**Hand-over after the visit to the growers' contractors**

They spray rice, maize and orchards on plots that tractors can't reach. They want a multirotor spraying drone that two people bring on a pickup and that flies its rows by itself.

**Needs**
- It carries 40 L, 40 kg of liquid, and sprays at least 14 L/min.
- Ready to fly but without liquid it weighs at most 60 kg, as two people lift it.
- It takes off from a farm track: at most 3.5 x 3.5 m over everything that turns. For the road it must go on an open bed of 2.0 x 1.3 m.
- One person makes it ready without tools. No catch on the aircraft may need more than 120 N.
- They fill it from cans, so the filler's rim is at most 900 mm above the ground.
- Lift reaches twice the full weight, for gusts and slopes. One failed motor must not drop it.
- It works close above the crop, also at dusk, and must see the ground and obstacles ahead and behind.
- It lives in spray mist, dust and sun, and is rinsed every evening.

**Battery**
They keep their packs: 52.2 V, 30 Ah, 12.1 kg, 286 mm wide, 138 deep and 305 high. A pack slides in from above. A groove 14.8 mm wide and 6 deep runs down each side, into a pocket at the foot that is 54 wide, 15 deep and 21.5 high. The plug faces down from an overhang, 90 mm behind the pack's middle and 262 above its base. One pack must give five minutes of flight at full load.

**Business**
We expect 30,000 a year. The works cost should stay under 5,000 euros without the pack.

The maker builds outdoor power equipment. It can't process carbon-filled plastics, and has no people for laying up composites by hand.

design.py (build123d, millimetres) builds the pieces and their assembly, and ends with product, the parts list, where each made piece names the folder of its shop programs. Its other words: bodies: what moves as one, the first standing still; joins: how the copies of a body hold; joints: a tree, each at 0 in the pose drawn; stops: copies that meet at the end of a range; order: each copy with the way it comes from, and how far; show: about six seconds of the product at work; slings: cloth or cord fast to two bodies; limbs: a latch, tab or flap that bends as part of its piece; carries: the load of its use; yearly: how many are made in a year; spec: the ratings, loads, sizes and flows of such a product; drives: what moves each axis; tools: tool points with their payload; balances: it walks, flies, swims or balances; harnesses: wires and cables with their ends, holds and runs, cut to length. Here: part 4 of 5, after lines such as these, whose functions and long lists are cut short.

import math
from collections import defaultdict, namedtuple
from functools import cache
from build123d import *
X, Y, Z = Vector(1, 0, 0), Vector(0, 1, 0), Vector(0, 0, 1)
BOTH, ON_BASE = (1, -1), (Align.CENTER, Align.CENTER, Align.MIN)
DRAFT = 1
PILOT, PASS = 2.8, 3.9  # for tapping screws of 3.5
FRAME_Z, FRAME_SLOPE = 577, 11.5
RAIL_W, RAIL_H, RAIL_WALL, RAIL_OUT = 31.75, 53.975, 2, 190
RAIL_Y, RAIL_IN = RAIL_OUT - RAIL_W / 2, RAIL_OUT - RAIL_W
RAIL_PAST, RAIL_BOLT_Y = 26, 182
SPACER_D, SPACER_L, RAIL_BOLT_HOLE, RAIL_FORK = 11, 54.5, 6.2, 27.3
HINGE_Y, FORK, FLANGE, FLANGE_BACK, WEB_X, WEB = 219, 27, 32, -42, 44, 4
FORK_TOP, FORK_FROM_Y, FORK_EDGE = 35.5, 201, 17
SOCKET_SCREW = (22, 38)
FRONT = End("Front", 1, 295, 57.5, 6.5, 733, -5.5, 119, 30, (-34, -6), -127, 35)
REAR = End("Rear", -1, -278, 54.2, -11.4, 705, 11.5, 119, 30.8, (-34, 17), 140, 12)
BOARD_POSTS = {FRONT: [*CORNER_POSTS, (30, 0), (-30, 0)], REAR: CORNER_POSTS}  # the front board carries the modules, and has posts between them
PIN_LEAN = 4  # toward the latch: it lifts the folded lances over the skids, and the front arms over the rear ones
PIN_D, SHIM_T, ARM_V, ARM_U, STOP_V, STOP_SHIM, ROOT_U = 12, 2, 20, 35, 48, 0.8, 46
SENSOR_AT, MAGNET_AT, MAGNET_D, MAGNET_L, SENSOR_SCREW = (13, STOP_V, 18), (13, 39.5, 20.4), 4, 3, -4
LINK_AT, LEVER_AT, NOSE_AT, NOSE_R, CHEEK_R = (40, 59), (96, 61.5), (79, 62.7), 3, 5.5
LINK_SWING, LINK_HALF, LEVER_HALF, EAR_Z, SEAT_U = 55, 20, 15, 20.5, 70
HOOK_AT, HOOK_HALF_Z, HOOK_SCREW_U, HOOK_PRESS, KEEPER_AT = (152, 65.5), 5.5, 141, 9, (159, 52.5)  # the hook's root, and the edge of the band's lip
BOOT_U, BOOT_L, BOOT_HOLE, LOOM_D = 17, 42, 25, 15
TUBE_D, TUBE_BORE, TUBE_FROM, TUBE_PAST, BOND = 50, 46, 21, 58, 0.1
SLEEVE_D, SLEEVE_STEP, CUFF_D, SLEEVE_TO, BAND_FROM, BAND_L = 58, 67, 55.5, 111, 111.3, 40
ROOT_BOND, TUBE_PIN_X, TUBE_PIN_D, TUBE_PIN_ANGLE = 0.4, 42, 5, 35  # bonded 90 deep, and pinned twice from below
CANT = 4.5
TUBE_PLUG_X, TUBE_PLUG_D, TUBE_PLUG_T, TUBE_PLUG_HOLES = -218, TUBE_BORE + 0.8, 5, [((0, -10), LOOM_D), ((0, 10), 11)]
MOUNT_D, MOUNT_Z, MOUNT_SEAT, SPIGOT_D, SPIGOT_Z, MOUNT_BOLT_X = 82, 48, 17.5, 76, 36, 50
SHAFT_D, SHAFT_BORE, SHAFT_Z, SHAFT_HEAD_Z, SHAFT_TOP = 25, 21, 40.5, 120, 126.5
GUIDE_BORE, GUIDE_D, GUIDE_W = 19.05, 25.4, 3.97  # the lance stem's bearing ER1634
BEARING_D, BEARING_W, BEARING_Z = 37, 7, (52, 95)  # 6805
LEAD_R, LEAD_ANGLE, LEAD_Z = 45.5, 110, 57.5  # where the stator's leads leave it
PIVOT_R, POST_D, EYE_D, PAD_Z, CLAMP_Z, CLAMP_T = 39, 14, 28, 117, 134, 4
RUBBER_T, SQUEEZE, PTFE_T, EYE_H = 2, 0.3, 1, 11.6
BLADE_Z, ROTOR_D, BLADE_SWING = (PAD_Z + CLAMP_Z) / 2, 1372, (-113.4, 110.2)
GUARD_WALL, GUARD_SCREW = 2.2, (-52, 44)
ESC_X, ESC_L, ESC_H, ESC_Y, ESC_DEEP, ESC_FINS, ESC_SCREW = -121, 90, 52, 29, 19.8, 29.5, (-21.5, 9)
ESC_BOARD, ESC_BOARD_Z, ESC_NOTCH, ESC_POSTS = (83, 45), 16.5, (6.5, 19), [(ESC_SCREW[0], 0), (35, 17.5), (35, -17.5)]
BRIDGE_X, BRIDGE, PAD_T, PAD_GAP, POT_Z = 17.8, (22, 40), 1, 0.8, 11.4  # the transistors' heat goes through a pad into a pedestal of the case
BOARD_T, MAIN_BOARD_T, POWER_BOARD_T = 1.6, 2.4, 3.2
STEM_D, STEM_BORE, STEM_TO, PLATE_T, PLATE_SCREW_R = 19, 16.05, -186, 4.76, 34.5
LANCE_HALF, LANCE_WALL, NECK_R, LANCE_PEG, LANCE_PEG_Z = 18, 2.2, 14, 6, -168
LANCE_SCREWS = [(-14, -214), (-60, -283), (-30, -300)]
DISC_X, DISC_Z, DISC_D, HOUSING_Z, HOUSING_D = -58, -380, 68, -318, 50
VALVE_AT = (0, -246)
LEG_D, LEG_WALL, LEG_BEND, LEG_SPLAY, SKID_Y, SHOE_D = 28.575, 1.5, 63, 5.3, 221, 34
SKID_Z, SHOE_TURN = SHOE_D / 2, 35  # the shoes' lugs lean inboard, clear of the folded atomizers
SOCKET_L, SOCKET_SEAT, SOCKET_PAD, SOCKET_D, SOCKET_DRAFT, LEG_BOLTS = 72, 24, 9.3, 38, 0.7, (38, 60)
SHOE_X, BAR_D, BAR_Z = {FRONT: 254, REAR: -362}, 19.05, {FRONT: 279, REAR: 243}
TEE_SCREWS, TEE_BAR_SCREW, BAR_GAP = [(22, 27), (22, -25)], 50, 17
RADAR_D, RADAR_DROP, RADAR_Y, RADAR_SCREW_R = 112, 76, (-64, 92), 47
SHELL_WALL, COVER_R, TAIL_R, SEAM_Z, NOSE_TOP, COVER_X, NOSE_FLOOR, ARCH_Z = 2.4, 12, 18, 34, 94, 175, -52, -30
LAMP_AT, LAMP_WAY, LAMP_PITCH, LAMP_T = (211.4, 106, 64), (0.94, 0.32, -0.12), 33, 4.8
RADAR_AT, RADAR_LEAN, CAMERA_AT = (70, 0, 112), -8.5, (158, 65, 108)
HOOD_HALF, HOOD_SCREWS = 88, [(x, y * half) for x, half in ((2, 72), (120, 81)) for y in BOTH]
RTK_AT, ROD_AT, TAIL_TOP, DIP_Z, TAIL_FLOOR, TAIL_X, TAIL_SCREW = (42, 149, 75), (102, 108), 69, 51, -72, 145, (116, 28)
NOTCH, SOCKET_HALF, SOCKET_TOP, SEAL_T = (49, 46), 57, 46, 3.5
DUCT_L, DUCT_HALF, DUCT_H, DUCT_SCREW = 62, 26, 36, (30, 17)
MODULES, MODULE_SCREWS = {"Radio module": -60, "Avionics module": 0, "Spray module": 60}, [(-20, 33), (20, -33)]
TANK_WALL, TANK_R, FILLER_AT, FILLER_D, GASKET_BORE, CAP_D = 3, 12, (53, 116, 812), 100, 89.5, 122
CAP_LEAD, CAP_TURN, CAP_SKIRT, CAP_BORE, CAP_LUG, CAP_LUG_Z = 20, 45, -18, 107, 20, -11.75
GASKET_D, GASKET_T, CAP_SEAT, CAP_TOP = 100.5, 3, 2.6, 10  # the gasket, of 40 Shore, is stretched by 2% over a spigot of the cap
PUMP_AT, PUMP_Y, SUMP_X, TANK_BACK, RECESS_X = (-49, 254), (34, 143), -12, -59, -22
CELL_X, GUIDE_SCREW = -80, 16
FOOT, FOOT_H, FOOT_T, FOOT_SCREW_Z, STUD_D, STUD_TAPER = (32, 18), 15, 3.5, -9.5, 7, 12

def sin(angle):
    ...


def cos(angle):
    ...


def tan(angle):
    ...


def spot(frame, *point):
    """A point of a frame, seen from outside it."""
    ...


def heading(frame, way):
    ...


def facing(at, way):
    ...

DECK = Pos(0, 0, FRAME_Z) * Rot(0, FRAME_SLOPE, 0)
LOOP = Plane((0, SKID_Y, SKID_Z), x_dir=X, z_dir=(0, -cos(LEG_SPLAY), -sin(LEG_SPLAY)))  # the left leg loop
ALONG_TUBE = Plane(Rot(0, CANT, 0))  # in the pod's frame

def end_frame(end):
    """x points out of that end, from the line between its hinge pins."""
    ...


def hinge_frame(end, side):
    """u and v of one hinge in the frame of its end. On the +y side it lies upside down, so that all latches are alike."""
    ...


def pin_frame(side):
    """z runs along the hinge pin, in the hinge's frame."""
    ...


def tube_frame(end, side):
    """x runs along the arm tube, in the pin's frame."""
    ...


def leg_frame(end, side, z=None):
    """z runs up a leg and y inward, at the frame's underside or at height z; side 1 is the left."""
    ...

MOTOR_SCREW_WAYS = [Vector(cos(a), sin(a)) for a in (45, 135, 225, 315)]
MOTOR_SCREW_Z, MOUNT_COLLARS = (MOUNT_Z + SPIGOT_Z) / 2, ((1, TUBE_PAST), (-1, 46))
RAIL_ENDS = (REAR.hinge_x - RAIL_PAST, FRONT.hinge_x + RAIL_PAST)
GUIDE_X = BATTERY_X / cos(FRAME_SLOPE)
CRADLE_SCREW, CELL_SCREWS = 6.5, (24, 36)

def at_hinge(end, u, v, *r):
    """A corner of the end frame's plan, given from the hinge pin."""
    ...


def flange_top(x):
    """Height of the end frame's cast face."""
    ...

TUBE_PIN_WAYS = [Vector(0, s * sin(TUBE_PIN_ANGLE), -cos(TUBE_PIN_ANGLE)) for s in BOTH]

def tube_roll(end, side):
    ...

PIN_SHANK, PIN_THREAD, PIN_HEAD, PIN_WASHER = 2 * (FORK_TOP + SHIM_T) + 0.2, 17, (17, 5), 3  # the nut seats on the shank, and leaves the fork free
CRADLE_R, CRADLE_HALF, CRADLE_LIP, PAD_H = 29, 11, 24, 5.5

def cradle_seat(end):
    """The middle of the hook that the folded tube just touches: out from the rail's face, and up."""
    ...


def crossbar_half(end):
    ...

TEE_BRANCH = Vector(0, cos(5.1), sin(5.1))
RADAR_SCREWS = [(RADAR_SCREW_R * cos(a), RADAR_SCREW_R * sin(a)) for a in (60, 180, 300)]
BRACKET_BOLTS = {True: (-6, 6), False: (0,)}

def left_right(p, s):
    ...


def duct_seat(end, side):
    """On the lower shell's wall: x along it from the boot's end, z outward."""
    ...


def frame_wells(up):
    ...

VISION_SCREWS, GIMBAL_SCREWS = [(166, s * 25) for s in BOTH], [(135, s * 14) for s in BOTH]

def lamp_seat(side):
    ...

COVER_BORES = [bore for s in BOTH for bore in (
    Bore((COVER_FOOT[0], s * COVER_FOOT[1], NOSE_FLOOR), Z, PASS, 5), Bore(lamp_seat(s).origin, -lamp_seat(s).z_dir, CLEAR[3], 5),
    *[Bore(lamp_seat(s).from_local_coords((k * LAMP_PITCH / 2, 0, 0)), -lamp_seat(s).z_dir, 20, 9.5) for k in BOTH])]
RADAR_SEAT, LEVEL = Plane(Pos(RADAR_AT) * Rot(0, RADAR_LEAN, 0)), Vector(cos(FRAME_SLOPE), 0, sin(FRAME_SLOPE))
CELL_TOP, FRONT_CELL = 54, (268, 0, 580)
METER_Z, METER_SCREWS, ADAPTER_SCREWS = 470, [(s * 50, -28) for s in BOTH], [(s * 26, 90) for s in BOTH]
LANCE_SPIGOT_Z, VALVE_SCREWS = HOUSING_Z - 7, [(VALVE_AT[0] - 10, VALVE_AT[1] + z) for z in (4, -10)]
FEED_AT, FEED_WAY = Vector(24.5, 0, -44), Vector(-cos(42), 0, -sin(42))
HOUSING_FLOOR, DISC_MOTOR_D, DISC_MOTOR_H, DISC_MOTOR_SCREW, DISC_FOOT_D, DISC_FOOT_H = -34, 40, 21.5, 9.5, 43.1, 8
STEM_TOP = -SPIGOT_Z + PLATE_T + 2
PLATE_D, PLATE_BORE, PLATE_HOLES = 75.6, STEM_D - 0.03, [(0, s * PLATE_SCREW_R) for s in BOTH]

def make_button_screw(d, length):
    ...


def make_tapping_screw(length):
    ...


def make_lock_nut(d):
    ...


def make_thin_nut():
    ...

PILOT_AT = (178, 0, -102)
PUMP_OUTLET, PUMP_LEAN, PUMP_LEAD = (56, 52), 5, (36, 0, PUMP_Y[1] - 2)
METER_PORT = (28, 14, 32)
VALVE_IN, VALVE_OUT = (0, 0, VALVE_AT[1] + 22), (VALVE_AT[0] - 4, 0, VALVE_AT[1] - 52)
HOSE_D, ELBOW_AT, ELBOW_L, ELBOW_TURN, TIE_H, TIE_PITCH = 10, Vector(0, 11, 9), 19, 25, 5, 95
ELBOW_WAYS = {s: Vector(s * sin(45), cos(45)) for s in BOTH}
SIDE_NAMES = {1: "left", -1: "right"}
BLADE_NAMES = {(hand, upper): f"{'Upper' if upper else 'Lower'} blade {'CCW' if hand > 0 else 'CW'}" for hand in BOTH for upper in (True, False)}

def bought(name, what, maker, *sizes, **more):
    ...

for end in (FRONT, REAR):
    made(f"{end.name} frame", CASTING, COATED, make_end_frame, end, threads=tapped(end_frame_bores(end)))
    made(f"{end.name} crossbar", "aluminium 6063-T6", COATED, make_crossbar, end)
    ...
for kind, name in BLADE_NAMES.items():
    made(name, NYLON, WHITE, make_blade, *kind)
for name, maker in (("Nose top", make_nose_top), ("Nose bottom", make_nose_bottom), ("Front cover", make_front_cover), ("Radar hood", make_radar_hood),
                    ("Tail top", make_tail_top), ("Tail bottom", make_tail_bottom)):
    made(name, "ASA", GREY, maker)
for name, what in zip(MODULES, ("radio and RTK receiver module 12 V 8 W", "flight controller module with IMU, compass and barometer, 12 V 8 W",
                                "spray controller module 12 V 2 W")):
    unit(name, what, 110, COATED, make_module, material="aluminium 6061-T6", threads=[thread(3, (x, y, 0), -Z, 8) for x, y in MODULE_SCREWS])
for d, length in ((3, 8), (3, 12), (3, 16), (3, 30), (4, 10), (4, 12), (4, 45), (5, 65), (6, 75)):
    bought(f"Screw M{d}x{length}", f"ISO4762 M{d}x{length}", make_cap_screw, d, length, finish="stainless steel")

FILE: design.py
for d, length in ((3, 6), (3, 8), (3, 10), (4, 8), (4, 10), (4, 12), (4, 16), (5, 50)):
    bought(f"Button screw M{d}x{length}", f"ISO7380 M{d}x{length}", make_button_screw, d, length, finish="stainless steel")
bought("Tapping screw 13", "TAPPING 3.5x13", make_tapping_screw, 13, finish="stainless steel")
for d in (3, 4, 5, 10):
    bought(f"Lock nut M{d}", f"ISO10511 M{d}", make_lock_nut, d, finish="stainless steel")
bought("Antenna nut", "ISO4035 M6", make_thin_nut, finish="stainless steel")

# ---------------------------------------------------------------- assembly

places, bodies, joins, joints, stops, drives, limbs = defaultdict(list), defaultdict(list, frame=[]), [], [], [], [], []
LONG = "Tapping screw 13"


class Bench:
    """Places copies in a frame, on a body, and notes the step that brings each."""

    def __init__(self, frame=Pos(), body="frame", steps=None):
        self.frame, self.body, self.steps = frame, body, [] if steps is None else steps

    def at(self, place=Pos(), body=None):
        return Bench(self.frame * place, body or self.body, self.steps)

    def aside(self, place=Pos(), body=None):
        return Bench(self.frame * place, body or self.body)

    def p(self, *point):
        return spot(self.frame, *point)

    def d(self, way):
        return heading(self.frame, way)

    def put(self, piece, place=Pos(), way=None, travel=60, along=False, **how):
        """along: it comes in the same step as the copy before."""
        places[piece].append(self.frame * place)
        name = f"{piece}-{len(places[piece])}"
        bodies[self.body].append(name)
        if along:
            self.steps[-1]["put"].append(name)
        else:
            self.steps.append({"put": [name], **(how if way is None else {"from": self.d(way), "travel": travel})})
        return name

    def screws(self, piece, points, way, travel=20):
        return [self.put(piece, facing(at, way), way, travel, along=k > 0) for k, at in enumerate(points)]

    def bolts(self, piece, d, points, way, grip):
        names = self.screws(piece, points, way, grip + 15)
        self.screws(f"Lock nut M{d}", [Vector(at) - way * grip for at in points], -way, 15)
        return names

    def take(self, name, group, way=None, travel=100, path=None, **more):
        move = {"path": [self.d(leg) * Vector(leg).length for leg in path]} if path else {"from": self.d(way), "travel": travel}
        self.steps += [{"group": name, "steps": group.steps}, {"put": [f"@{name}"], **move, **more}]

    def hinge(self, name, place=Pos(), axis=Z, **more):
        """A new body that turns on this one."""
        moved = self.at(place, name)
        joints.append({"name": name, "type": "hinge", "on": self.body, "moves": name, "at": moved.p(0, 0, 0), "axis": moved.d(axis), **more})
        return moved


# An arm: its end and side, its upper rotor's hand, and for the upper and the lower rotor the angle of the hub and of each blade.
Arm = namedtuple("Arm", "name end side hand upper lower")
ARMS = [Arm("front right", FRONT, -1, 1, (116, 0, 0), (-52, 0, 14)), Arm("front left", FRONT, 1, -1, (-57, -19, 20), (-124, -8, 8)),
        Arm("rear left", REAR, -1, 1, (-85, 0, 0), (0, 22, -22)), Arm("rear right", REAR, 1, -1, (186, 0, 0), (78, -9, 9))]
fitted = defaultdict(dict)  # the copies and frames that the wiring ends on


def build_motor(pod, name, up, angle):
    """Returns the motor, built aside, with its rotor, its stator and its shaft."""
    motor = pod.aside(Rot(90 - 90 * up, 0, 0))
    rotor = motor.hinge(name, Rot(0, 0, up * angle), Z * up)
    base, inner_rings = motor.put("Motor base"), []
    for z, way in zip(BEARING_Z, (-Z, Z)):
        if inner_rings:
            rotor.put("Bearing spacer", Pos(Z * (BEARING_Z[0] + BEARING_W)), Z)
        joins.append([motor.put("Bearing outer ring", Pos(Z * z), way, 30), base, "press"])
        inner_rings.append(rotor.put("Bearing inner ring", Pos(Z * z), along=True))
    stator = motor.put("Stator", way=Z, travel=45)
    top = rotor.aside()
    bell, magnets, shaft = top.put("Motor bell"), top.put("Magnet ring", way=-Z, travel=15), top.put("Motor shaft", way=Z, travel=95)
    joins.extend([top.put("Blade post", Pos(s * PIVOT_R, 0, 0), -Z, 80, along=s < 0), bell, "press"] for s in BOTH)
    motor.take(f"{name} bell", top, Z, 70)  # the press's anvil backs the lower inner ring, so that its force passes by the balls
    rotor.put("Shaft nut", Pos(Z * BEARING_Z[0]), -Z, 20)
    # Stator and magnet ring are pressed on with retaining compound
    joins.extend([[stator, base, "press"], [magnets, bell, "press"], *[[shaft, hub, "press"] for hub in (bell, *inner_rings)]])
    # 92 kg hover at 1300 rpm and 8 N m; the rated torque lifts 282 N an arm, and the speed is 48 KV at 52 V without load.
    drives.append({"joint": name, "by": [stator, magnets], "rated": 10, "peak": 18, "speed": 15000})
    return motor, rotor, stator, shaft


def fit_blades(rotor, hand, upper, angles, capped):
    seats, bell = [Pos(s * PIVOT_R, 0, 0) for s in BOTH], next(name for name in bodies[rotor.body] if name.startswith("Motor bell"))

    def washers(piece, z):
        return [rotor.put(piece, seat * Pos(Z * z), Z, 25, along=k > 0) for k, seat in enumerate(seats)]

    washers("Rubber washer", PAD_Z - SQUEEZE)
    under = washers("PTFE washer", BLADE_Z - EYE_H / 2 - PTFE_T)
    for k, angle in enumerate(angles):
        place = Rot(0, 0, 180 * k) * Pos(PIVOT_R, 0, BLADE_Z) * Rot(0 if upper else 180, 0, 0) * Rot(0, 0, angle)
        swing = sorted(hand * limit - angle for limit in BLADE_SWING)
        blade = rotor.hinge(f"{rotor.body} blade {k + 1}", place, range=swing).put(BLADE_NAMES[hand, upper], way=Z if upper else -Z, travel=25)
        joints[-1]["holds_by"] = [under[k], blade]
        stops.extend({"joint": joints[-1]["name"], "at": limit, "between": [blade, bell]} for limit in swing)
    washers("PTFE washer", BLADE_Z + EYE_H / 2)
    washers("Rubber washer", BLADE_Z + EYE_H / 2 + PTFE_T)
    clamp = rotor.put("Blade clamp", Pos(Z * CLAMP_Z), Z)
    rotor.screws("Blade screw", [(s * PIVOT_R, 0, CLAMP_Z + CLAMP_T) for s in BOTH], Z)
    if capped:
        joins.append([rotor.put("Hub cap", Pos(Z * (CLAMP_Z + CLAMP_T)), Z, 15), clamp, "snap"])


def fit_controllers(tube, arm):
    """tube: at the pod's centre, with x along the arm."""
    for turn in (0, 180):
        tube.put("Controller bracket", Rot(turn, 0, 0) * Pos(ESC_X, 0, 0), Z * cos(turn), 30)
    for s in BOTH:
        case = tube.aside(Pos(ESC_X, s * ESC_Y, 0) * Rot(-90 * s, 0, 0))
        tray = case.put("Controller case")
        joins.append([case.put("Thermal pad", Pos(BRIDGE_X, 0, ESC_BOARD_Z + PAD_GAP - PAD_T), -Z, 25), tray, "glue"])
        board = case.at(Pos(Z * ESC_BOARD_Z) * Rot(180, 0, 0))
        fitted[arm.name][s, "board"] = board.put("Controller board", way=Z, travel=25), board
        case.screws("Button screw M3x6", [(x, y, ESC_BOARD_Z - BOARD_T) for x, y in ESC_POSTS], -Z)
        lens = case.put("Lamp lens", Pos(-ESC_L / 2, 0, 0) * Rot(0, DRAFT, 0) * Pos(0, 0, 15) * Rot(0, -90, 0), -X, 15)
        joins.extend([[lens, tray, "glue"], [case.put("Potting", in_place="poured"), tray, "glue"]])
        tube.take(f"{arm.name} controller {s}", case, Y * s, 40)
    for up in BOTH:
        tube.screws("Button screw M3x8", [(ESC_X + ESC_SCREW[0], s * (ESC_Y + ESC_SCREW[1]), up * (ESC_H / 2 + 2.5)) for s in BOTH], Z * up)


def build_arm(hinge, arm):
    """The arm with its pod, but without blades and lance; returns it, and notes its pod and its two rotors in fitted."""
    end = arm.end
    built = hinge.aside().hinge(f"{arm.name} arm", pin_frame(arm.side), -Z, range=[0, end.fold])
    along = built.at(tube_frame(end, arm.side))
    root = along.put(f"{arm.name.capitalize()} arm root")
    u, v, z = MAGNET_AT
    joins.append([built.put("Arm magnet", facing((u, v - MAGNET_L / 2, -arm.side * z), Y), Y, 15), root, "glue"])
    seat = built.at(pin_frame(arm.side).inverse()).put("Seat screw", Plane((NOSE_AT[0] - NOSE_R, NOSE_AT[1]), x_dir=Z, z_dir=X).location, X, 20)
    tube = along.at(Pos(end.length, 0, 0) * tube_roll(end, arm.side))
    carbon = tube.put(f"{end.name} arm tube", way=X, travel=100)
    for way in TUBE_PIN_WAYS:
        joins.append([*tube.screws("Tube pin", [X * (TUBE_PIN_X - end.length) + way * SLEEVE_D / 2], way), root, "press"])
    plug = tube.put("Tube plug", Plane.YZ.offset(TUBE_PLUG_X).location, X, TUBE_PAST - TUBE_PLUG_X + 10)
    joins.append([plug, carbon, "press"])
    band = along.put(f"{arm.name.capitalize()} arm band", way=X, travel=end.length - 40)
    joins.append([band, carbon, "glue"])
    pod = tube.at(Rot(0, -CANT, 0))
    joins.extend([[carbon, root, "glue"], [pod.put("Motor mount", way=ALONG_TUBE.x_dir, travel=115), carbon, "glue"]])
    tube.bolts("Screw M5x65", 5, [(MOUNT_BOLT_X, SLEEVE_D / 2, 0)], Y, SLEEVE_D)
    fit_controllers(tube, arm)
    for up, word, angles in ((1, "upper", arm.upper), (-1, "lower", arm.lower)):
        motor, rotor, stator, shaft = build_motor(pod, f"{arm.name} {word} rotor", up, angles[0])
        if up < 0 and end is REAR:
            place, stem = Pos(Z * (SHAFT_TOP - GUIDE_W)), pod.aside()
            outer, inner = rotor.put("Stem bearing outer ring", place, Z, 25), motor.put("Stem bearing inner ring", place, along=True)
            pipe = stem.put("Lance stem")
            joins.extend([[outer, shaft, "press"], [inner, pipe, "glue"], [pipe, stem.put("Stem plate", Pos(Z * -SPIGOT_Z), Z, 15), "weld"]])
            motor.take(f"{arm.name} stem", stem, -Z, 160)
            motor.screws("Button screw M3x10", [(x, y, SPIGOT_Z - PLATE_T) for x, y in PLATE_HOLES], -Z)
        pod.take(f"{arm.name} {word} motor", motor, Z * up, 30)
        for way in MOTOR_SCREW_WAYS:
            pod.screws("Button screw M4x10", [way * (MOUNT_D / 2 + 0.12) + Z * up * MOTOR_SCREW_Z], way)
        fitted[arm.name][up, "rotor"], fitted[arm.name][up, "stator"] = rotor, stator
    for s in BOTH:
        pod.put("Motor guard", Rot(90 - 90 * s, 0, 0), Y * s, 70)
    for s in BOTH:
        pod.screws(LONG, [(GUARD_SCREW[0], s * 3, s * GUARD_SCREW[1])], Y * s, 65)
    fitted[arm.name].update(root=root, band=band, seat=seat, carbon=carbon, plug=plug, along=along, tube=tube, pod=pod, hinge=hinge)
    return built


def fit_arm(bench, arm):
    hinge = bench.at(end_frame(arm.end) * hinge_frame(arm.end, arm.side))
    frame, up = f"{arm.end.name} frame-1", Z * -arm.side
    sensor = hinge.put("Arm sensor", Plane((*SENSOR_AT[:2], up.Z * SENSOR_AT[2]), x_dir=X, z_dir=-Y).location, X, 50)
    hinge.screws("Button screw M3x8", [(SENSOR_AT[0] + SENSOR_SCREW, STOP_V + WEB, up.Z * SENSOR_AT[2])], Y)
    stop = hinge.put("Stop shim", way=X, travel=20)
    pin, outer = hinge.at(pin_frame(arm.side)), PIN_SHANK / 2
    for s in BOTH:
        hinge.put("Hinge shim", Pos(spot(pin_frame(arm.side), Z * s * (FORK + FORK_TOP) / 2 / cos(PIN_LEAN))) * Rot(0, 90 - 90 * arm.side, 0), -Y, 35, along=s < 0)
    hinge.take(f"{arm.name} arm", build_arm(hinge, arm), X, 80)
    pin.screws("Hinge pin", [up * outer], up, 90)
    pin.screws("Hinge washer", [up * -outer], -up)
    pin.screws("Lock nut M10", [up * -(outer + PIN_WASHER)], -up)
    link_name, lever_name, catch_name = (f"{arm.name} latch {part}" for part in ("link", "lever", "hook"))
    latch = hinge.aside()
    link = latch.hinge(link_name, Pos(LINK_AT), range=[0, LINK_SWING], after={lever_name: arm.end.lever}, holds_by="hand").at(Pos(LINK_AT).inverse())
    lever = link.hinge(lever_name, Pos(LEVER_AT), range=[0, arm.end.lever], after={catch_name: HOOK_PRESS}).at(Pos(LEVER_AT).inverse())
    channel_copy, root = link.put("Latch link"), fitted[arm.name]["root"]
    pinned = lever.aside()
    handle, nose_pin = pinned.put("Latch lever"), pinned.put("Latch pin", Pos(NOSE_AT), Z, 35)  # drawn just touching its seat, without strain
    catch = pinned.put("Latch hook", way=-Y, travel=25)
    pinned.screws("Button screw M3x6", [(HOOK_SCREW_U, HOOK_AT[1] - 2.4, 0)], -Y)
    u, v = HOOK_AT
    limbs.append({"name": catch_name, "of": catch, "box": [[u - 1, v - 20, -LEVER_HALF], [u + 30, v + 1, LEVER_HALF]], "at": lever.p(u - 1, v - 1.8, 0),
                  "axis": lever.d(Z), "range": [0, HOOK_PRESS]})
    link.take(lever_name, pinned, -Y, 30)
    joins.append([nose_pin, handle, "press"])
    joints[-1]["holds_by"] = [catch, fitted[arm.name]["band"]]
    half = LINK_HALF - 0.07
    link.bolts("Button screw M5x50", 5, [Vector(LEVER_AT) + up * half], up, 2 * half)
    hinge.take(f"{arm.name} latch", latch, path=[(4, 0, 0), (0, 40, 0)])
    half = flange_top(at_hinge(arm.end, *LINK_AT)[0] - 4) - 3.5
    hinge.bolts("Screw M5x65", 5, [Vector(LINK_AT) + up * half], up, 2 * half)
    boot = hinge.put("Cable boot", facing((BOOT_U, STOP_V + WEB, 0), Y), Y, 20)
    joins.extend([[stop, frame, "glue"], [boot, frame, "snap"]])
    cradle = f"{arm.end.name} arm cradle-{1 if arm.side == arm.end.sign else 2}"
    stops.extend([{"joint": f"{arm.name} arm", "at": 0, "between": [root, stop]},
                  {"joint": f"{arm.name} arm", "at": arm.end.fold, "between": [fitted[arm.name]["carbon"], cradle]},
                  {"joint": link_name, "at": 0, "between": [channel_copy, root]}, {"joint": link_name, "at": LINK_SWING, "between": [channel_copy, frame]},
                  {"joint": lever_name, "at": 0, "between": [handle, channel_copy]}, {"joint": lever_name, "at": arm.end.lever, "between": [handle, root]}])
    fitted[arm.name].update(sensor=sensor, nose_pin=nose_pin, boot=boot)


def fit_lance(pod, arm):
    half = pod.aside()
    shell = half.put("Lance shell A")
    valve = half.put("Valve", way=-Y)
    half.screws("Button screw M3x8", [(x, LANCE_HALF, z) for x, z in VALVE_SCREWS], Y)
    pod.take(f"{arm.name} valve", half, Y, 40)
    pod.put("Lance shell B", way=-Y, travel=30)
    pod.screws(LONG, [(x, 3, z) for x, z in LANCE_SCREWS], Y, 35)
    joins.append([pod.put("Lance band", Pos(Z * (LANCE_PEG_Z + 16)), in_place="wound"), shell, "clamp"])
    head = pod.aside(Pos(DISC_X, 0, HOUSING_Z))
    housing, motor = head.put("Atomizer housing"), head.put("Disc motor", Pos(Z * HOUSING_FLOOR), Z, 75)
    spinner = head.hinge(f"{arm.name} atomizer")
    shaft = spinner.put("Disc motor shaft", Pos(Z * HOUSING_FLOOR), along=True)
    head.screws("Screw M3x8", [(0, s * DISC_MOTOR_SCREW, HOUSING_FLOOR - 2.5) for s in BOTH], -Z, 35)
    for s in BOTH:
        head.screws("Button screw M3x8", [(0, s * (HOUSING_D / 2 - 0.56), HOUSING_FLOOR + DISC_FOOT_H / 2)], Y * s)
    nipple = head.put("Feed nipple", facing(FEED_AT - FEED_WAY * 14, FEED_WAY), -FEED_WAY, 25)
    spinner.put("Atomizer disc", Pos(Z * (DISC_Z - HOUSING_Z)), -Z, 20)
    spinner.screws("Button screw M4x8", [Z * (DISC_Z - HOUSING_Z - 5)], -Z)
    pod.take(f"{arm.name} atomizer", head, -Z, 30)
    for s in BOTH:
        pod.screws(LONG, [(DISC_X, s * (HOUSING_D / 2 - 0.87), LANCE_SPIGOT_Z)], Y * s)
    joins.append([nipple, housing, "glue"])
    drives.append({"joint": spinner.body, "by": [motor, shaft], "rated": 0.24, "peak": 0.4, "speed": 84000})  # 8 L a minute take 0.226 N m at full speed
    fitted[arm.name].update(valve=valve, disc_motor=motor, nipple=nipple)


def build_gear():
    gear = Bench()
    bars = {end: Pos(0, -crossbar_half(end), 0) * Pos(leg_frame(end, 1, BAR_Z[end]).position) for end in (FRONT, REAR)}
    leans = {end: heading(leg_frame(end, 1), Z) for end in bars}
    bar_places = {end: bars[end] * Rot(0, math.degrees(math.atan2(up.X, up.Z)), 0) for end, up in leans.items()}
    rear_bar = gear.put("Rear crossbar", bar_places[REAR])
    hung = gear.at(bars[REAR] * Plane.ZX.location)
    for piece, y, way in (("Wide radar bracket", RADAR_Y[1] + 2.25, Z), ("Narrow radar bracket", RADAR_Y[0] - 3, -Z)):
        joins.append([hung.put(piece, Pos(Z * y), way, 150), rear_bar, "clamp"])
        half = 4.95 if way == Z else 5
        hung.bolts("Screw M3x16", 3, [(BAR_D / 2 + 9.5, -half, y + z) for z in BRACKET_BOLTS[way == Z]], -Y, 2 * half)
        if way == Z:
            hung.put("Rear radar", Pos(-RADAR_DROP, 0, RADAR_Y[1]), -Z, 70)
            hung.put("Rear radome", Pos(-RADAR_DROP, 0, RADAR_Y[1]), along=True)
            hung.screws("Screw M4x12", [(x - RADAR_DROP, across, y + 2.25) for x, across in RADAR_SCREWS], Z)
    fitted["radar"]["rear"] = hung.at(Pos(-RADAR_DROP, 0, RADAR_Y[1]))
    for side, word in SIDE_NAMES.items():
        leg = gear.aside()
        plane = LOOP if side > 0 else Plane(left_right(LOOP.origin, -1), x_dir=X, z_dir=-left_right(LOOP.z_dir, -1))
        loop = leg.put("Leg loop", plane.location)
        for end in (FRONT, REAR):
            socket = leg.at(leg_frame(end, side))
            socket.put(f"{end.name} {word} leg socket", way=Z)
            for z in LEG_BOLTS:
                r = SOCKET_D / 2 - (z + 16) * tan(SOCKET_DRAFT)
                socket.bolts("Screw M4x45", 4, [(0, -r, -z)], -Y, 2 * r)
            shoe = leg.at(Plane((SHOE_X[end], side * SKID_Y, SKID_Z), x_dir=(0, -side * sin(SHOE_TURN), cos(SHOE_TURN)), z_dir=-side * X).location)
            joins.append([shoe.put("Skid shoe", way=-X, travel=45), loop, "clamp"])
            shoe.bolts("Screw M3x16", 3, [(SHOE_D / 2 + 5.5, 5, 0)], Y, 10)
        gear.take(f"{word} leg", leg, Y * side, 50)
    gear.put("Front crossbar", bar_places[FRONT], X, 40)
    for end in (REAR, FRONT):
        for k, side in enumerate(BOTH):
            at = leg_frame(end, side, BAR_Z[end])
            up = heading(at, Z)
            tee = gear.at(Plane(at.position, x_dir=(Y * -side).cross(up), z_dir=up).location)
            for piece, way in (("Tee half A", X), ("Tee half B", -X)):
                joins.append([tee.put(piece, way=way, travel=25), f"Leg loop-{k + 1}", "clamp"])
            out = X * -side * end.sign
            tee.bolts("Screw M3x12", 3, [out * 3.5 + Vector(0, y, z) for y, z in TEE_SCREWS], out, 7)
            tee.bolts("Screw M3x30", 3, [out * (BAR_D / 2 + 3.2) + TEE_BRANCH * TEE_BAR_SCREW], out, BAR_D + 6.4)
    return gear


def fit_tie_mount(bench, piece, on, join):
    mount = bench.put(piece, way=Z, travel=10)
    joins.append([mount, on, join])
    return mount, bench


def build_rail(deck, side):
    built = deck.aside()
    rail = built.put("Side rail", Pos(0, side * RAIL_Y, 0) * Rot(90 - 90 * side, 0, 0))
    for end in (FRONT, REAR):
        for x in end.bolts:
            joins.append([built.put("Rail spacer", Pos(end.hinge_x + end.sign * x, side * RAIL_BOLT_Y, -SPACER_L / 2), Z), rail, "press"])
    for way, reach, row in ((Y * side, RAIL_W, [end.cradle_x + s * CRADLE_SCREW for end in (FRONT, REAR) for s in BOTH]),
                            (Y * -side, RAIL_W, [GUIDE_X + s * GUIDE_SCREW for s in BOTH]),
                            (Z, RAIL_H, [CELL_X + x for x in CELL_SCREWS]), (-Z, RAIL_H, [CELL_X + CELL_SCREWS[0]])):
        joins.extend([nut, rail, "crimp"] for nut in built.screws("Rivet nut", [Vector(x, side * RAIL_Y) + way * reach / 2 for x in row], way))
    joins.append([built.put("Grommet", Pos(CELL_X, side * RAIL_Y, RAIL_H / 2), Z, 10), rail, "snap"])
    return built

def fit_rail_parts(deck, side):
    for end in (FRONT, REAR):
        cradle = deck.at(Pos(end.cradle_x, side * RAIL_OUT, 0) * Rot(0, 0, 90 - 90 * side))
        hook = cradle.put(f"{end.name} arm cradle", way=Y, travel=20)
        cradle.screws("Button screw M4x12", [(s * CRADLE_SCREW, 4.17, 0) for s in BOTH], Y)
        y, z = cradle_seat(end)
        joins.extend([cradle.put("Cradle pad", facing((0, y + CRADLE_LIP - 8, z + s * CRADLE_R), -s * Z), -s * Z, 10), hook, "glue"] for s in BOTH)
    guide = deck.at(Pos(GUIDE_X, side * RAIL_IN, 0))
    guide.put("Battery guide", Rot(0, -FRAME_SLOPE, 0) * Plane((0, 0, 0), x_dir=X * side, z_dir=Y * -side).location, Y * -side, 30)
    guide.screws("Button screw M4x12", [(s * GUIDE_SCREW, -side * 4, 0) for s in BOTH], Y * -side, 30)
    cell = deck.at(Pos(CELL_X, side * RAIL_Y, RAIL_H / 2))
    cell.put("Load cell", way=Z, travel=20)
    cell.screws("Button screw M4x10", [(x, 0, 3) for x in CELL_SCREWS], Z, 30)
    clip = deck.at(Plane((CELL_X + CELL_SCREWS[0], side * RAIL_Y, -RAIL_H / 2), x_dir=(side * sin(ELBOW_TURN), -cos(ELBOW_TURN)), z_dir=-Z).location)
    fitted["clips"][side] = clip.put("Hose union", way=Z, travel=20), clip
    clip.screws("Button screw M4x10", [Z * 2.5], Z)


def board_seat(end):
    return Plane((WEB_X + end.posts, 0, 0), x_dir=Y, z_dir=X).location


def fit_lower_shell(bench, end, piece):
    tub = bench.aside()
    tub.put(piece)
    for side in BOTH:
        duct = tub.at(duct_seat(end, side).location)
        duct.put("Cable duct", way=Z, travel=20)
        duct.screws(LONG, [(DUCT_SCREW[0], s * DUCT_SCREW[1], -SHELL_WALL) for s in BOTH], -Z)
    if end is FRONT:
        tub.put("Vision bar", way=-Z, travel=40)
        base = tub.put("Gimbal base", way=-Z, travel=60)
        camera = tub.hinge("camera tilt", Pos(PILOT_AT) * Rot(0, -FRAME_SLOPE, 0), Y, range=[-15, 90]).put("Pilot camera", along=True)
        drives.append({"joint": "camera tilt", "by": [base, camera], "rated": 0.05, "peak": 0.1, "speed": 90})
        tub.screws("Screw M3x8", [(x, y, ARCH_Z + SHELL_WALL) for x, y in VISION_SCREWS + GIMBAL_SCREWS], Z)
        for s in BOTH:
            tub.put("Rod antenna", Pos(ROD_AT[0], s * ROD_AT[1], NOSE_FLOOR), -Z, 20, along=s < 0)
        tub.screws("Antenna nut", [(ROD_AT[0], s * ROD_AT[1], NOSE_FLOOR + SHELL_WALL) for s in BOTH], Z)
    bench.take(piece.lower(), tub, path=[(16, 0, 0), (0, 0, -24), (200, 0, 0)])
    bench.screws("Screw M4x10", [Vector(at) + way * 3 for at, way, _ in frame_wells(-1)], -Z, 50)


def fit_nose(nose):
    nose.put("Front load cell", way=Z, travel=20)
    nose.screws("Screw M4x10", [(SOCKET_SCREW[0], s * SOCKET_SCREW[1], FLANGE + 4) for s in BOTH], Z)
    nose.screws("Front standoff", [(WEB_X, y, z) for y, z in BOARD_POSTS[FRONT]], X)
    board = nose.aside(board_seat(FRONT))
    card = board.put("Distribution board")
    for piece, x in MODULES.items():
        joins.append([board.put(piece, Pos(x, 0, 0), -Z, 15), card, "solder"])
    board.screws("Button screw M3x8", [(x + a, b, MAIN_BOARD_T) for x in MODULES.values() for a, b in MODULE_SCREWS], Z)
    nose.take("avionics", board, X, 50)
    nose.screws("Button screw M4x8", [(WEB_X + FRONT.posts + MAIN_BOARD_T, y, z) for y, z in BOARD_POSTS[FRONT]], X)
    fit_lower_shell(nose, FRONT, "Nose bottom")
    top = nose.put("Nose top", way=Z, travel=70)
    nose.screws("Screw M4x10", [Vector(at) + way * 3 for at, way, _ in frame_wells(1)], Z, 75)
    hood = nose.aside()
    hood.put("Radar hood")
    eyes, radar = [left_right(Vector(CAMERA_AT), s) for s in BOTH], hood.at(RADAR_SEAT.location)
    hood.screws("Vision camera", eyes, LEVEL)
    hood.screws("Camera ring", [eye - LEVEL * SHELL_WALL for eye in eyes], -LEVEL, 10)
    radar.put("Front radar", way=Z, travel=20)
    radar.put("Front radome", along=True)
    radar.screws("Screw M4x10", [(-x, y, -SHELL_WALL) for x, y in RADAR_SCREWS], -Z, 30)
    nose.take("radar hood", hood, Z, 30)
    nose.screws(LONG, [(x, y, NOSE_TOP) for x, y in HOOD_SCREWS], Z)
    front = nose.aside()
    cover = front.put("Front cover")
    for s in BOTH:
        lamp = front.at(lamp_seat(s).location)
        lamp.put("Lamp", way=Z, travel=20)
        for k in BOTH:
            lamp.put("Lamp glass", Pos(k * LAMP_PITCH / 2, 0, 0), along=True)
        lamp.screws("Button screw M3x6", [Z * -SHELL_WALL], -Z)
    nose.take("front cover", front, X, 40)
    joins.append([cover, top, "snap"])
    for bore in COVER_BORES:
        if bore.d == PASS:
            nose.screws(LONG, [bore.at], -bore.along)


def fit_tail(tail):
    tail.screws("Rear standoff", [(WEB_X, y, z) for y, z in BOARD_POSTS[REAR]], X)
    module = tail.aside()  # soldered on the preheated wave, and changed as one
    socket = module.put("Battery socket")
    joins.append([module.put("Power board", board_seat(REAR), X, 20), socket, "solder"])
    joins.append([module.put("Socket seal", Pos(Z * SOCKET_TOP), Z, 40), socket, "glue"])
    tail.take("power module", module, X, 60)
    tail.screws("Screw M4x10", [(SOCKET_SCREW[0], s * SOCKET_SCREW[1], FLANGE + 4) for s in BOTH], Z, 30)
    tail.screws("Button screw M4x8", [(WEB_X + REAR.posts + POWER_BOARD_T, y, z) for y, z in BOARD_POSTS[REAR]], X)
    fit_lower_shell(tail, REAR, "Tail bottom")
    lid = tail.aside()
    lid.put("Tail top")
    lid.screws("RTK antenna", [left_right(Vector(RTK_AT), s) for s in BOTH], Z)
    lid.screws("Antenna nut", [left_right(Vector(RTK_AT), s) - Z * SHELL_WALL for s in BOTH], -Z, 35)
    tail.take("tail top", lid, Z, 60)
    tail.screws("Screw M4x10", [Vector(at) + way * 3 for at, way, _ in frame_wells(1)], Z, 35)
    tail.screws(LONG, [(TAIL_SCREW[0], s * TAIL_SCREW[1], SEAM_Z - 3) for s in BOTH], -Z, 120)


REAR_SEATS = {side: DECK * Pos(CELL_X, side * RAIL_Y, CELL_TOP) for side in BOTH}


def build_tank():
    built = Bench()
    tank = built.put("Tank")
    sump = built.at(Pos(PUMP_AT[0], 0, PUMP_AT[1]))
    plate = built.at(Plane((RECESS_X, 0, METER_Z), x_dir=-Y, z_dir=-X).location)
    joins.extend([[sump.put("Sump filter", way=-X), tank, "weld"], [plate.put("Meter plate", way=Z, travel=20), tank, "weld"]])
    for side, word in SIDE_NAMES.items():
        pump = sump.at(Plane((0, 0, 0), x_dir=(-sin(PUMP_LEAN), 0, cos(PUMP_LEAN)), z_dir=Y * side).location)
        parts = [pump.put("Pump", way=Z, travel=20), pump.hinge(f"{word} pump", Pos(Z * PUMP_OUTLET[0])).put("Impeller", Pos(Z * -PUMP_OUTLET[0]), along=True)]
        drives.append({"joint": f"{word} pump", "by": parts, "rated": 0.14, "peak": 0.3, "speed": 48000})
        fitted["pumps"][side] = parts[0], pump
        fitted["ties"][side] = fit_tie_mount(built.at(Plane((TANK_BACK, side * 104, 420), x_dir=Z, z_dir=-X).location), "Tank tie mount", tank, "weld")
    for piece, feet in (("Flow meter", METER_SCREWS), ("Level gauge", ADAPTER_SCREWS)):
        fitted["tank"][piece] = plate.at(Pos(0, feet[0][1], 11))
        fitted["tank"][piece].put(piece, way=Z, travel=15)
        plate.screws(LONG, [(x, y, 14) for x, y in feet], Z, 35)
    for seat in (*REAR_SEATS.values(), Pos(FRONT_CELL) * Rot(0, 0, 90)):
        joins.append([built.at(seat).put("Tank foot", way=-Z, travel=10), tank, "weld"])
    filler = built.at(Pos(FILLER_AT))
    lid = filler.aside().hinge("tank cap", type="screw", pitch=CAP_LEAD, range=[0, CAP_TURN], comes_out=True)
    cap, gasket = lid.put("Tank cap"), lid.put("Cap gasket", way=-Z, travel=25)
    joints[-1]["holds_by"] = [gasket, tank]
    joins.extend([[gasket, cap, "press"], [lid.put("Vent valve", Pos(Z * CAP_TOP), Z, 20), cap, "snap"]])
    filler.take("tank cap", lid, path=[Z * CAP_LEAD * CAP_TURN / 360, Z * 30], lead=CAP_LEAD, at=FILLER_AT)
    tether = filler.put("Cap tether", in_place="tied")
    joins.extend([tether, held, "tie"] for held in (tank, cap))
    return built


aircraft = Bench()
deck = aircraft.at(DECK)
aircraft.put("Front frame", end_frame(FRONT))
for side, word in SIDE_NAMES.items():
    deck.take(f"{word} rail", build_rail(deck, side), -X, 80)
aircraft.at(end_frame(REAR)).put("Rear frame", way=X, travel=80)
deck.take("landing gear", build_gear(), -Z, 30)
for end in (FRONT, REAR):
    aircraft.at(end_frame(end)).screws("Screw M6x75", [(x, s * RAIL_BOLT_Y, FLANGE) for x in end.bolts for s in BOTH], Z, 85)
for side in BOTH:
    fit_rail_parts(deck, side)
fitted["ties"]["rail"] = [fit_tie_mount(deck.at(Pos(20 + k * TIE_PITCH, -RAIL_Y, -RAIL_H / 2) * Rot(180, 0, 0)), "Tie mount", "Side rail-2", "glue")
                          for k in range(3)]
for arm in ARMS:
    fit_arm(aircraft, arm)
fit_tail(aircraft.at(end_frame(REAR)))
fit_nose(aircraft.at(end_frame(FRONT)))
aircraft.take("tank", build_tank(), Z, 560)
for side, seat in REAR_SEATS.items():
    aircraft.at(seat).screws("Button screw M4x16", [(0, side * (FOOT[1] / 2 - 0.02), FOOT_SCREW_Z)], Y * side, 40)
for arm in ARMS:
    for up, angles in ((1, arm.upper), (-1, arm.lower)):
        rotor = fitted[arm.name][up, "rotor"]
        fit_blades(aircraft.at(rotor.frame, rotor.body), arm.hand * up, up > 0, angles[1:], up > 0 or arm.end is FRONT)
    if arm.end is REAR:
        fit_lance(aircraft.at(fitted[arm.name]["pod"].frame, f"{arm.name} arm"), arm)
battery = aircraft.put("Battery", way=Z, travel=340)
joins.append([battery, "Battery socket-1", "snap"])


# ---------------------------------------------------------------- wiring

# Rail          source                                       load
# +52V          battery, 58.8 V full, with switch and fuse   eight controller boards: 30 A each in loaded hover, 42 A at rated torque, 77 A for seconds
# +52V_DISC_*   a 10 A fuse each, power board                a disc motor, 7.7 A, through AWG18
# +52V_PUMP_*   a 5 A fuse each, power board                 a pump, 2.3 A, through 0.5 mm2; the gauge makes 12 V from them for itself and the flow meter
# +52V_VALVES   1 A fuse, power board                        two valves, switched by a transistor each
# +52V_FLIGHT   2 A fuse, power board                        the converters for flight controller and radio, and nothing else
# +52V_AUX      3 A fuse, power board                        the other six converters, 1.2 A; all eight bear 100 V, give 1 A and limit their current
# +12V_FLIGHT   a converter on each fuse, through diodes     flight controller, 0.67 A; either converter carries it alone
# +12V_RADIO    a converter                                  radio, 0.67 A
# +12V_UNITS    a converter                                  spray module, gimbal and front arm sensors, 0.54 A
# +15V_*        a converter each                             0.8 A each: front radar; rear radar and rear arm sensors; lamps
# +5V_SENSE     a converter                                  cameras and load cells, 0.66 A
# Each rotor's controller has a throttle line of its own, and reports on a CAN bus of 250 kbit/s that only the rotors share, both in a screened, twisted cable.
# Radars, battery and modules have a second bus, the wet units on the tank a third. Pumps and disc motors have their own drivers.
# The rotors' feeds have no fuses, which would stop a rotor in the air; each controller measures and limits its current.
# The flight controller doesn't arm while a sensor reports a folded arm, and the valves shut without power.

Socket = namedtuple("Socket", "kind at nets")
CAN, COLOURS = ("CANH", "CANL"), ("white", "blue", "yellow", "green", "orange", "violet", "grey", "brown", "pink")
AUX, LEVELS, TAGS = ("AUXH", "AUXL"), ("UPPER", "LOWER"), ("LEFT", "RIGHT")
PUMP_RAILS = [f"+52V_PUMP_{tag}" for tag in TAGS]
TRUNK = (*PUMP_RAILS, "+52V_FLIGHT", "+52V_AUX", "+15V_TAIL", *[f"{signal}_{tag}" for signal in ("FOLD_REAR", "DISC", "VALVE") for tag in TAGS],
         "GND", "GND", "GND", *AUX, *CAN, *[f"THROTTLE_REAR_{tag}_{level}" for tag in TAGS for level in LEVELS])
CONTROLLER_IN, PHASES = ("+52V", "GND", *CAN, "THROTTLE"), ("U", "V", "W")
SPRAY_NETS = (*PUMP_RAILS, "SPRAYH", "GND", "GND", "SPRAYL")


def rotor_signals(end, tag):
    return [net for level in LEVELS for net in (*CAN, f"THROTTLE_{end}_{tag}_{level}")]


def data_pair(name, rail="+5V_SENSE"):
    return rail, f"{name}_N", f"{name}_P", "GND"


SOCKETS = {"Power board": {"trunk": Socket("Micro-Fit", (79, 35), TRUNK), "rear radar": Socket("XH", (-108, -34), ("+15V_TAIL", "GND", *AUX))},
           "Distribution board": {"trunk": Socket("Micro-Fit", (-72, -15), TRUNK), "spray": Socket("Micro-Fit", (-100, -31), SPRAY_NETS),
                                  "front radar": Socket("XH", (0, 18), ("+15V_RADAR", "GND", *AUX)), "front load cell": Socket("XH", (8, 33), data_pair("CELL_FRONT")),
                                  "vision bar": Socket("XH", (28, -11), data_pair("BAR")), "gimbal": Socket("XH", (-26, -11), data_pair("PILOT", "+12V_UNITS"))}}
for side, word in SIDE_NAMES.items():
    tag = word.upper()
    SOCKETS["Power board"].update({
        **{f"{end} {word} {level}": Socket("XT90", (-side * y, z), ("GND", "+52V")) for end, z in (("front", -28), ("rear", 0)) for level, y in (("upper", 78), ("lower", 52))},
        f"rear {word} arm": Socket("Micro-Fit", (-side * 66, 18),
                                   (*rotor_signals("REAR", tag), f"+52V_DISC_{tag}", "GND", f"DISC_{tag}", "+52V_VALVES", f"VALVE_{tag}", None)),
        f"rear {word} sensor": Socket("XH", (-side * 108, 30), ("+15V_TAIL", "GND", f"FOLD_REAR_{tag}"))})
    SOCKETS["Distribution board"].update({
        f"front {word} arm": Socket("Micro-Fit", (side * 108, 0), rotor_signals("FRONT", tag)),
        f"front {word} sensor": Socket("XH", (side * 108, 33), ("+12V_UNITS", "GND", f"FOLD_FRONT_{tag}")),
        f"{word} lamp": Socket("XH", (side * 58, 33), ("+15V_LAMPS", "LAMPS")), f"{word} camera": Socket("XH", (side * 45, 18), data_pair(f"EYE_{tag}")),
        f"{word} load cell": Socket("XH", (side * 82, 18), data_pair(f"CELL_{tag}"))})

harnesses, BOARDS = [], {FRONT: "Distribution board", REAR: "Power board"}
ends = {end: aircraft.at(end_frame(end)) for end in BOARDS}
nose, tail, OPEN_SHELL = ends[FRONT], ends[REAR], {FRONT: "@nose bottom", REAR: "@tail bottom"}


def socket_ref(board, name):
    return f"J{list(SOCKETS[board]).index(name) + 10}"


def coloured(nets):
    spare = iter(COLOURS)
    return ["black" if net == "GND" else "red" if net[0] == "+" else next(spare) for net in nets]


class Harness:
    """Gathers the ends, holds, runs and wires of one harness."""

    def __init__(self, name, after):
        self.ends, self.holds, self.runs, self.wires, self.cables = {}, {}, [], [], []
        harnesses.append({"name": name, "after": after, "ends": self.ends, "holds": self.holds, "runs": self.runs, "wires": self.wires, "cables": self.cables})

    def plug(self, key, end, socket, **more):
        self.ends[key] = {"board": f"{BOARDS[end]}-1", "ref": socket_ref(BOARDS[end], socket), **more}
        return SOCKETS[BOARDS[end]][socket].nets

    def end(self, key, copy, bench, at, out, by="lead", **more):
        self.ends[key] = {"on": copy, "by": by, "at": bench.p(at), "out": bench.d(out), **more}

    def hold(self, key, bench, at, along, **how):
        self.holds[key] = {"at": bench.p(at), "along": bench.d(along), **how}
        return key

    def tie(self, key, mount, d):
        copy, bench = mount
        return self.hold(key, bench, Z * (TIE_H + d / 2), X, tie=copy)

    def run(self, *via, **more):
        self.runs.append({"via": list(via), **more})

    def cable(self, nets, amps, mm2=0.14, kind="cable"):
        cores = [[net, str(k), str(k), colour, amps if colour in ("red", "black") else 0.01] for k, (net, colour) in enumerate(zip(nets, coloured(nets)), 1)]
        self.cables.append({"kind": f"{len(nets)}x{mm2} {kind}", "from": "a", "to": "b", "cores": cores})

    def ready_made(self, kind, d):
        self.cables.append({"kind": kind, "d": d, "from": "a", "to": "b"})


def way_in(bench, side, *points):
    return [bench.p(x, y * side, z) for x, y, z in points]


def through_rail(side, z, start=RAIL_ENDS[0], inboard=6):
    """Inboard of the rail's spacers, from the rear."""
    return way_in(deck, side, *[(x, RAIL_Y - inboard, z) for x in (start, start + 70, (start + RAIL_ENDS[1]) / 2, RAIL_ENDS[1] - 70, RAIL_ENDS[1])])


def unit_lead(end, socket, copy, bench, at, out, via, amps, after=None, kind="cable", **more):
    """The lead that a bought unit comes with, to its socket on a board."""
    lead = Harness(f"{socket} lead", after or OPEN_SHELL[end])
    lead.end("a", copy, bench, at, out)
    lead.cable(lead.plug("b", end, socket, keyed="colour of the housing", **more), amps, kind=kind)
    lead.run("a", *via, "b")
    return lead


def wire_arm(arm):
    parts, s = fitted[arm.name], arm.side
    hinge, tube, pod, shell = parts["hinge"], parts["tube"], parts["pod"], ends[arm.end]
    loom, aft = Harness(f"{arm.name} arm", parts["plug"]), -s * arm.end.sign
    late = {"fitted_in_place": True, "keyed": "colour of the housing"}
    nets = loom.plug("signal", arm.end, f"{arm.name} arm", after=OPEN_SHELL[arm.end], amps=8.5, mm2=0.85, **late)  # contacts for AWG18
    split_at = loom.hold("pod", tube, (TUBE_PLUG_X + TUBE_PLUG_T / 2, *TUBE_PLUG_HOLES[0][0]), X, by=parts["plug"])
    if arm.end is REAR:
        feed = loom
        supply = root = loom.hold("root", tail, (122, s * 108, 2), s * Y)
        loom.run("signal", 80, tail.p(104, s * 74, 16), root)
    else:
        feed = Harness(f"{arm.name} feed", OPEN_SHELL[REAR])  # through the rail to two plugs in the nose, so that the arm comes off without it
        supply, fork = feed.hold("supply", tail, (120, aft * 104, -26), aft * Y), feed.hold("nose", nose, (128, s * 124, -30), (1, -0.6 * s, 0))
        feed.run(supply, 862, *way_in(tail, aft, (102, 134, -22), (70, 155, -16)), *through_rail(s, -11, inboard=6.5),
                 *way_in(nose, s, (56, 158, -14), (92, 142, -26)), fork, cover="braid")
        root = loom.hold("root", nose, (128, s * 118, 2), s * Y)
        loom.run("signal", 150, *way_in(nose, s, (114, 106, 16), (120, 88, 38), (128, 66, 22), (128, 84, 2)), root)
    duct = shell.at(duct_seat(arm.end, s).location)
    boot = loom.hold("boot", hinge, (BOOT_U, STOP_V + WEB + BOOT_L - 1, 0), -Y, by=parts["boot"], after=parts["boot"])
    loom.run(root, 90, duct.p(44, 0, -14), duct.p(34, 0, 6), boot, cover="braid")
    low = s * 7 if arm.end is REAR else 0  # under the hose
    loom.run(boot, {FRONT: 665, REAR: 618}[arm.end],
             *way_in(hinge, 1, (BOOT_U, 50, 0), (24, 27, low), (ROOT_U, ARM_V, 1.4 * low)), parts["along"].p(120, 0, low), split_at, cover="braid")
    for up, level, to_socket, to_motor in ((1, "upper", 50, 105), (-1, "lower", 75, 115)):
        card, _ = parts[up, "board"]
        feed.plug(level, REAR, f"{arm.name} {level}", by="XT90", after=OPEN_SHELL[REAR], **late)
        if arm.end is FRONT:
            pair = {"by": "XT90", "at": nose.p(162, s * (96 + up * 13), 22), "row": nose.d(Y), "after": OPEN_SHELL[FRONT], **late}
            feed.ends[f"{level}_arm"] = {**pair, "out": nose.d(-Z), "mates": f"{arm.name} arm.{level}"}
            loom.ends[level] = {**pair, "out": nose.d(Z), "mates": f"{arm.name} feed.{level}_arm"}
            feed.run(fork, 64 - 8 * up, f"{level}_arm")
            loom.run(level, 108, root)
            feed.wires += [[net, f"{level}.{k}", f"{level}_arm.{k}", f"AWG10 silicone {colour}", 42] for k, net, colour in ((1, "GND", "black"), (2, "+52V", "red"))]
        loom.ends[f"{level}_esc"] = {"board": card, "ref": "J1"}
        feed.run(level, to_socket - (5 if arm.end is FRONT else 0), supply)
        loom.run(split_at, 121, tube.p(-160, up * 10, -2), f"{level}_esc")
        loom.wires += [["+52V", f"{level}.2", f"{level}_esc.1", "AWG10 silicone red", 42], ["GND", f"{level}.1", f"{level}_esc.2", "AWG10 silicone black", 42]]
        first = 0 if up > 0 else 3
        cores = [[net if net in CAN else f"{net}>THROTTLE", str(first + k + 1), str(k + 3), COLOURS[k], 0.05] for k, net in enumerate(nets[first:first + 3])]
        loom.cables.append({"kind": "3x0.14 screened twisted PTFE cable", "d": 2.8, "from": "signal", "to": f"{level}_esc", "cores": cores})
        leads = Harness(f"{arm.name} {level} motor", card)  # potted with the board, and plugged into the motor
        outlet = pod.at(Rot(90 - 90 * up, 0, 0) * Rot(0, 0, LEAD_ANGLE))
        leads.end("a", parts[up, "stator"], outlet, (LEAD_R, 0, LEAD_Z), (0.55, 0.15, -0.8), "bullet", pitch=6, row=outlet.d(Y),
                  after=f"@{arm.name} {level} motor", amps=80, mm2=6)
        leads.ends["b"] = {"board": card, "ref": "J2", "out": tube.d((1, -up * 1.1, 0))}
        leads.run("a", to_motor, pod.p(-32, up * 51, up * 30), pod.p(-56, up * 38, 5 + up * 4), "b")
        leads.wires += [[net, f"a.{k + 1}", f"b.{k + 1}", f"AWG10 silicone {COLOURS[k]}", 41] for k, net in enumerate(PHASES)]
    if arm.end is REAR:
        mouth, fork = loom.hold("stem", pod, (-5, 0, STEM_TOP - 2), -Z), loom.hold("lance", pod, (-9, 0, STEM_TO - 18), (-0.4, 0, -1))
        loom.end("valve", parts["valve"], pod, (-13, 0, VALVE_AT[1] + 12), Z)
        loom.end("disc", parts["disc_motor"], pod, (DISC_X, 0, HOUSING_Z + HOUSING_FLOOR + DISC_MOTOR_H), Z)
        loom.run(split_at, 233, tube.p(-60, 0, -16), pod.p(-16, 0, -16), mouth, cover="tape")
        loom.run(mouth, 174, pod.p(-5, 0, STEM_TO), fork)
        loom.run(fork, 32, "valve")
        loom.run(fork, 145, pod.p(-27, 0, -230), pod.p(-49, 0, -272), "disc")
        for k, (pin, size, amps) in enumerate((("disc.1", 18, 7.7), ("disc.2", 18, 7.7), ("disc.3", 26, 0.01), ("valve.1", 26, 0.1), ("valve.2", 26, 0.1)), 6):
            loom.wires.append([nets[k], f"signal.{k + 1}", pin, f"AWG{size} PTFE {coloured(nets[:-1])[k]}", amps])
    unit_lead(arm.end, f"{arm.name} sensor", parts["sensor"], hinge, (SENSOR_AT[0] - 8, STOP_V - 3, -s * SENSOR_AT[2]), -X,
              [120 + arm.end.posts, *way_in(shell, s, (35, 180, 18), (46, 160, 16), (WEB_X + arm.end.posts + 28, 132, 26))], 0.02)


def lay_hose(name, after, a, b):
    hose = Harness(name, after)
    hose.end("a", *a, by="fitting")
    hose.end("b", *b, by="fitting")
    hose.ready_made("clear silicone hose", HOSE_D)
    return hose


def plumb(arm):
    """Pump, flow meter, union, hinge, arm tube, the lower motor's hollow shaft, valve, disc."""
    parts, side, (x, z, reach) = fitted[arm.name], -arm.side, METER_PORT
    word, meter, pod, (clip, at_clip) = SIDE_NAMES[side], fitted["tank"]["Flow meter"], parts["pod"], fitted["clips"][side]
    lay_hose(f"{word} pump hose", "Flow meter-1", (*fitted["pumps"][side], (PUMP_OUTLET[1], 0, PUMP_OUTLET[0]), X),
             ("Flow meter-1", meter, (-side * x, -reach, z), -Y)).run("a", 120, "b")
    inboard, aft = ((clip, at_clip, ELBOW_AT + ELBOW_WAYS[s] * ELBOW_L, ELBOW_WAYS[s]) for s in (side, -side))
    hose = lay_hose(f"{word} tank hose", "@tank", ("Flow meter-1", meter, (-side * x, reach, z), Y), inboard)
    hose.run("a", 172, "b")
    hose = lay_hose(f"{word} arm hose", parts["plug"], aft, (parts["valve"], pod, VALVE_IN, Z))  # threaded with the harness, while the tube is open
    hose.ends["a"]["after"], hose.ends["b"]["after"] = parts["boot"], f"@{arm.name} valve"
    hose.run("a", 1216, *way_in(deck, side, (-150, 195, -44), (-245, 198, -4)), *way_in(parts["hinge"], 1, (2, 24, side * 9), (ROOT_U, ARM_V, side * 6)),
             parts["along"].p(120, 0, side * 12), *[parts["tube"].p(x, *TUBE_PLUG_HOLES[1][0]) for x in (TUBE_PLUG_X - 30, TUBE_PLUG_X + 30, -50)],
             pod.p(-8, 0, -4), pod.p(2.5, 0, -45), pod.p(2.5, 0, STEM_TO), "b")
    lay_hose(f"{word} feed hose", f"@{arm.name} atomizer", (parts["valve"], pod, VALVE_OUT, -Z),
             (parts["nipple"], pod, Vector(DISC_X, 0, HOUSING_Z) + FEED_AT - FEED_WAY * 14, -FEED_WAY)).run("a", 61, "b")


for arm in ARMS:
    wire_arm(arm)
    if arm.end is REAR:
        plumb(arm)

trunk = Harness("trunk", OPEN_SHELL[REAR])
trunk.plug("a", REAR, "trunk")
trunk.plug("b", FRONT, "trunk", fitted_in_place=True, after=OPEN_SHELL[FRONT])
trunk.run("a", 975, *way_in(tail, 1, (102, 100, 28), (80, 146, 16)), *through_rail(-1, 8), *way_in(nose, -1, (70, 150, -18), (118, 126, -22), (124, 92, -18)), "b", cover="braid")
for k, net in enumerate(TRUNK, 1):
    if net not in (*AUX, *CAN):
        size, amps = ("AWG20 PTFE black", 2.3) if net == "GND" else ("AWG20 PTFE red", 2.3) if net[0] == "+" else (f"AWG26 PTFE {COLOURS[k % len(COLOURS)]}", 0.1)
        trunk.wires.append([net, f"a.{k}", f"b.{k}", size, amps])
for pair in (AUX, CAN):
    cores = [[net, str(TRUNK.index(net) + 1), str(TRUNK.index(net) + 1), colour, 0.05] for net, colour in zip(pair, COLOURS)]
    trunk.cables.append({"kind": "2x0.14 screened twisted PTFE cable", "d": 2.6, "from": "a", "to": "b", "cores": cores})
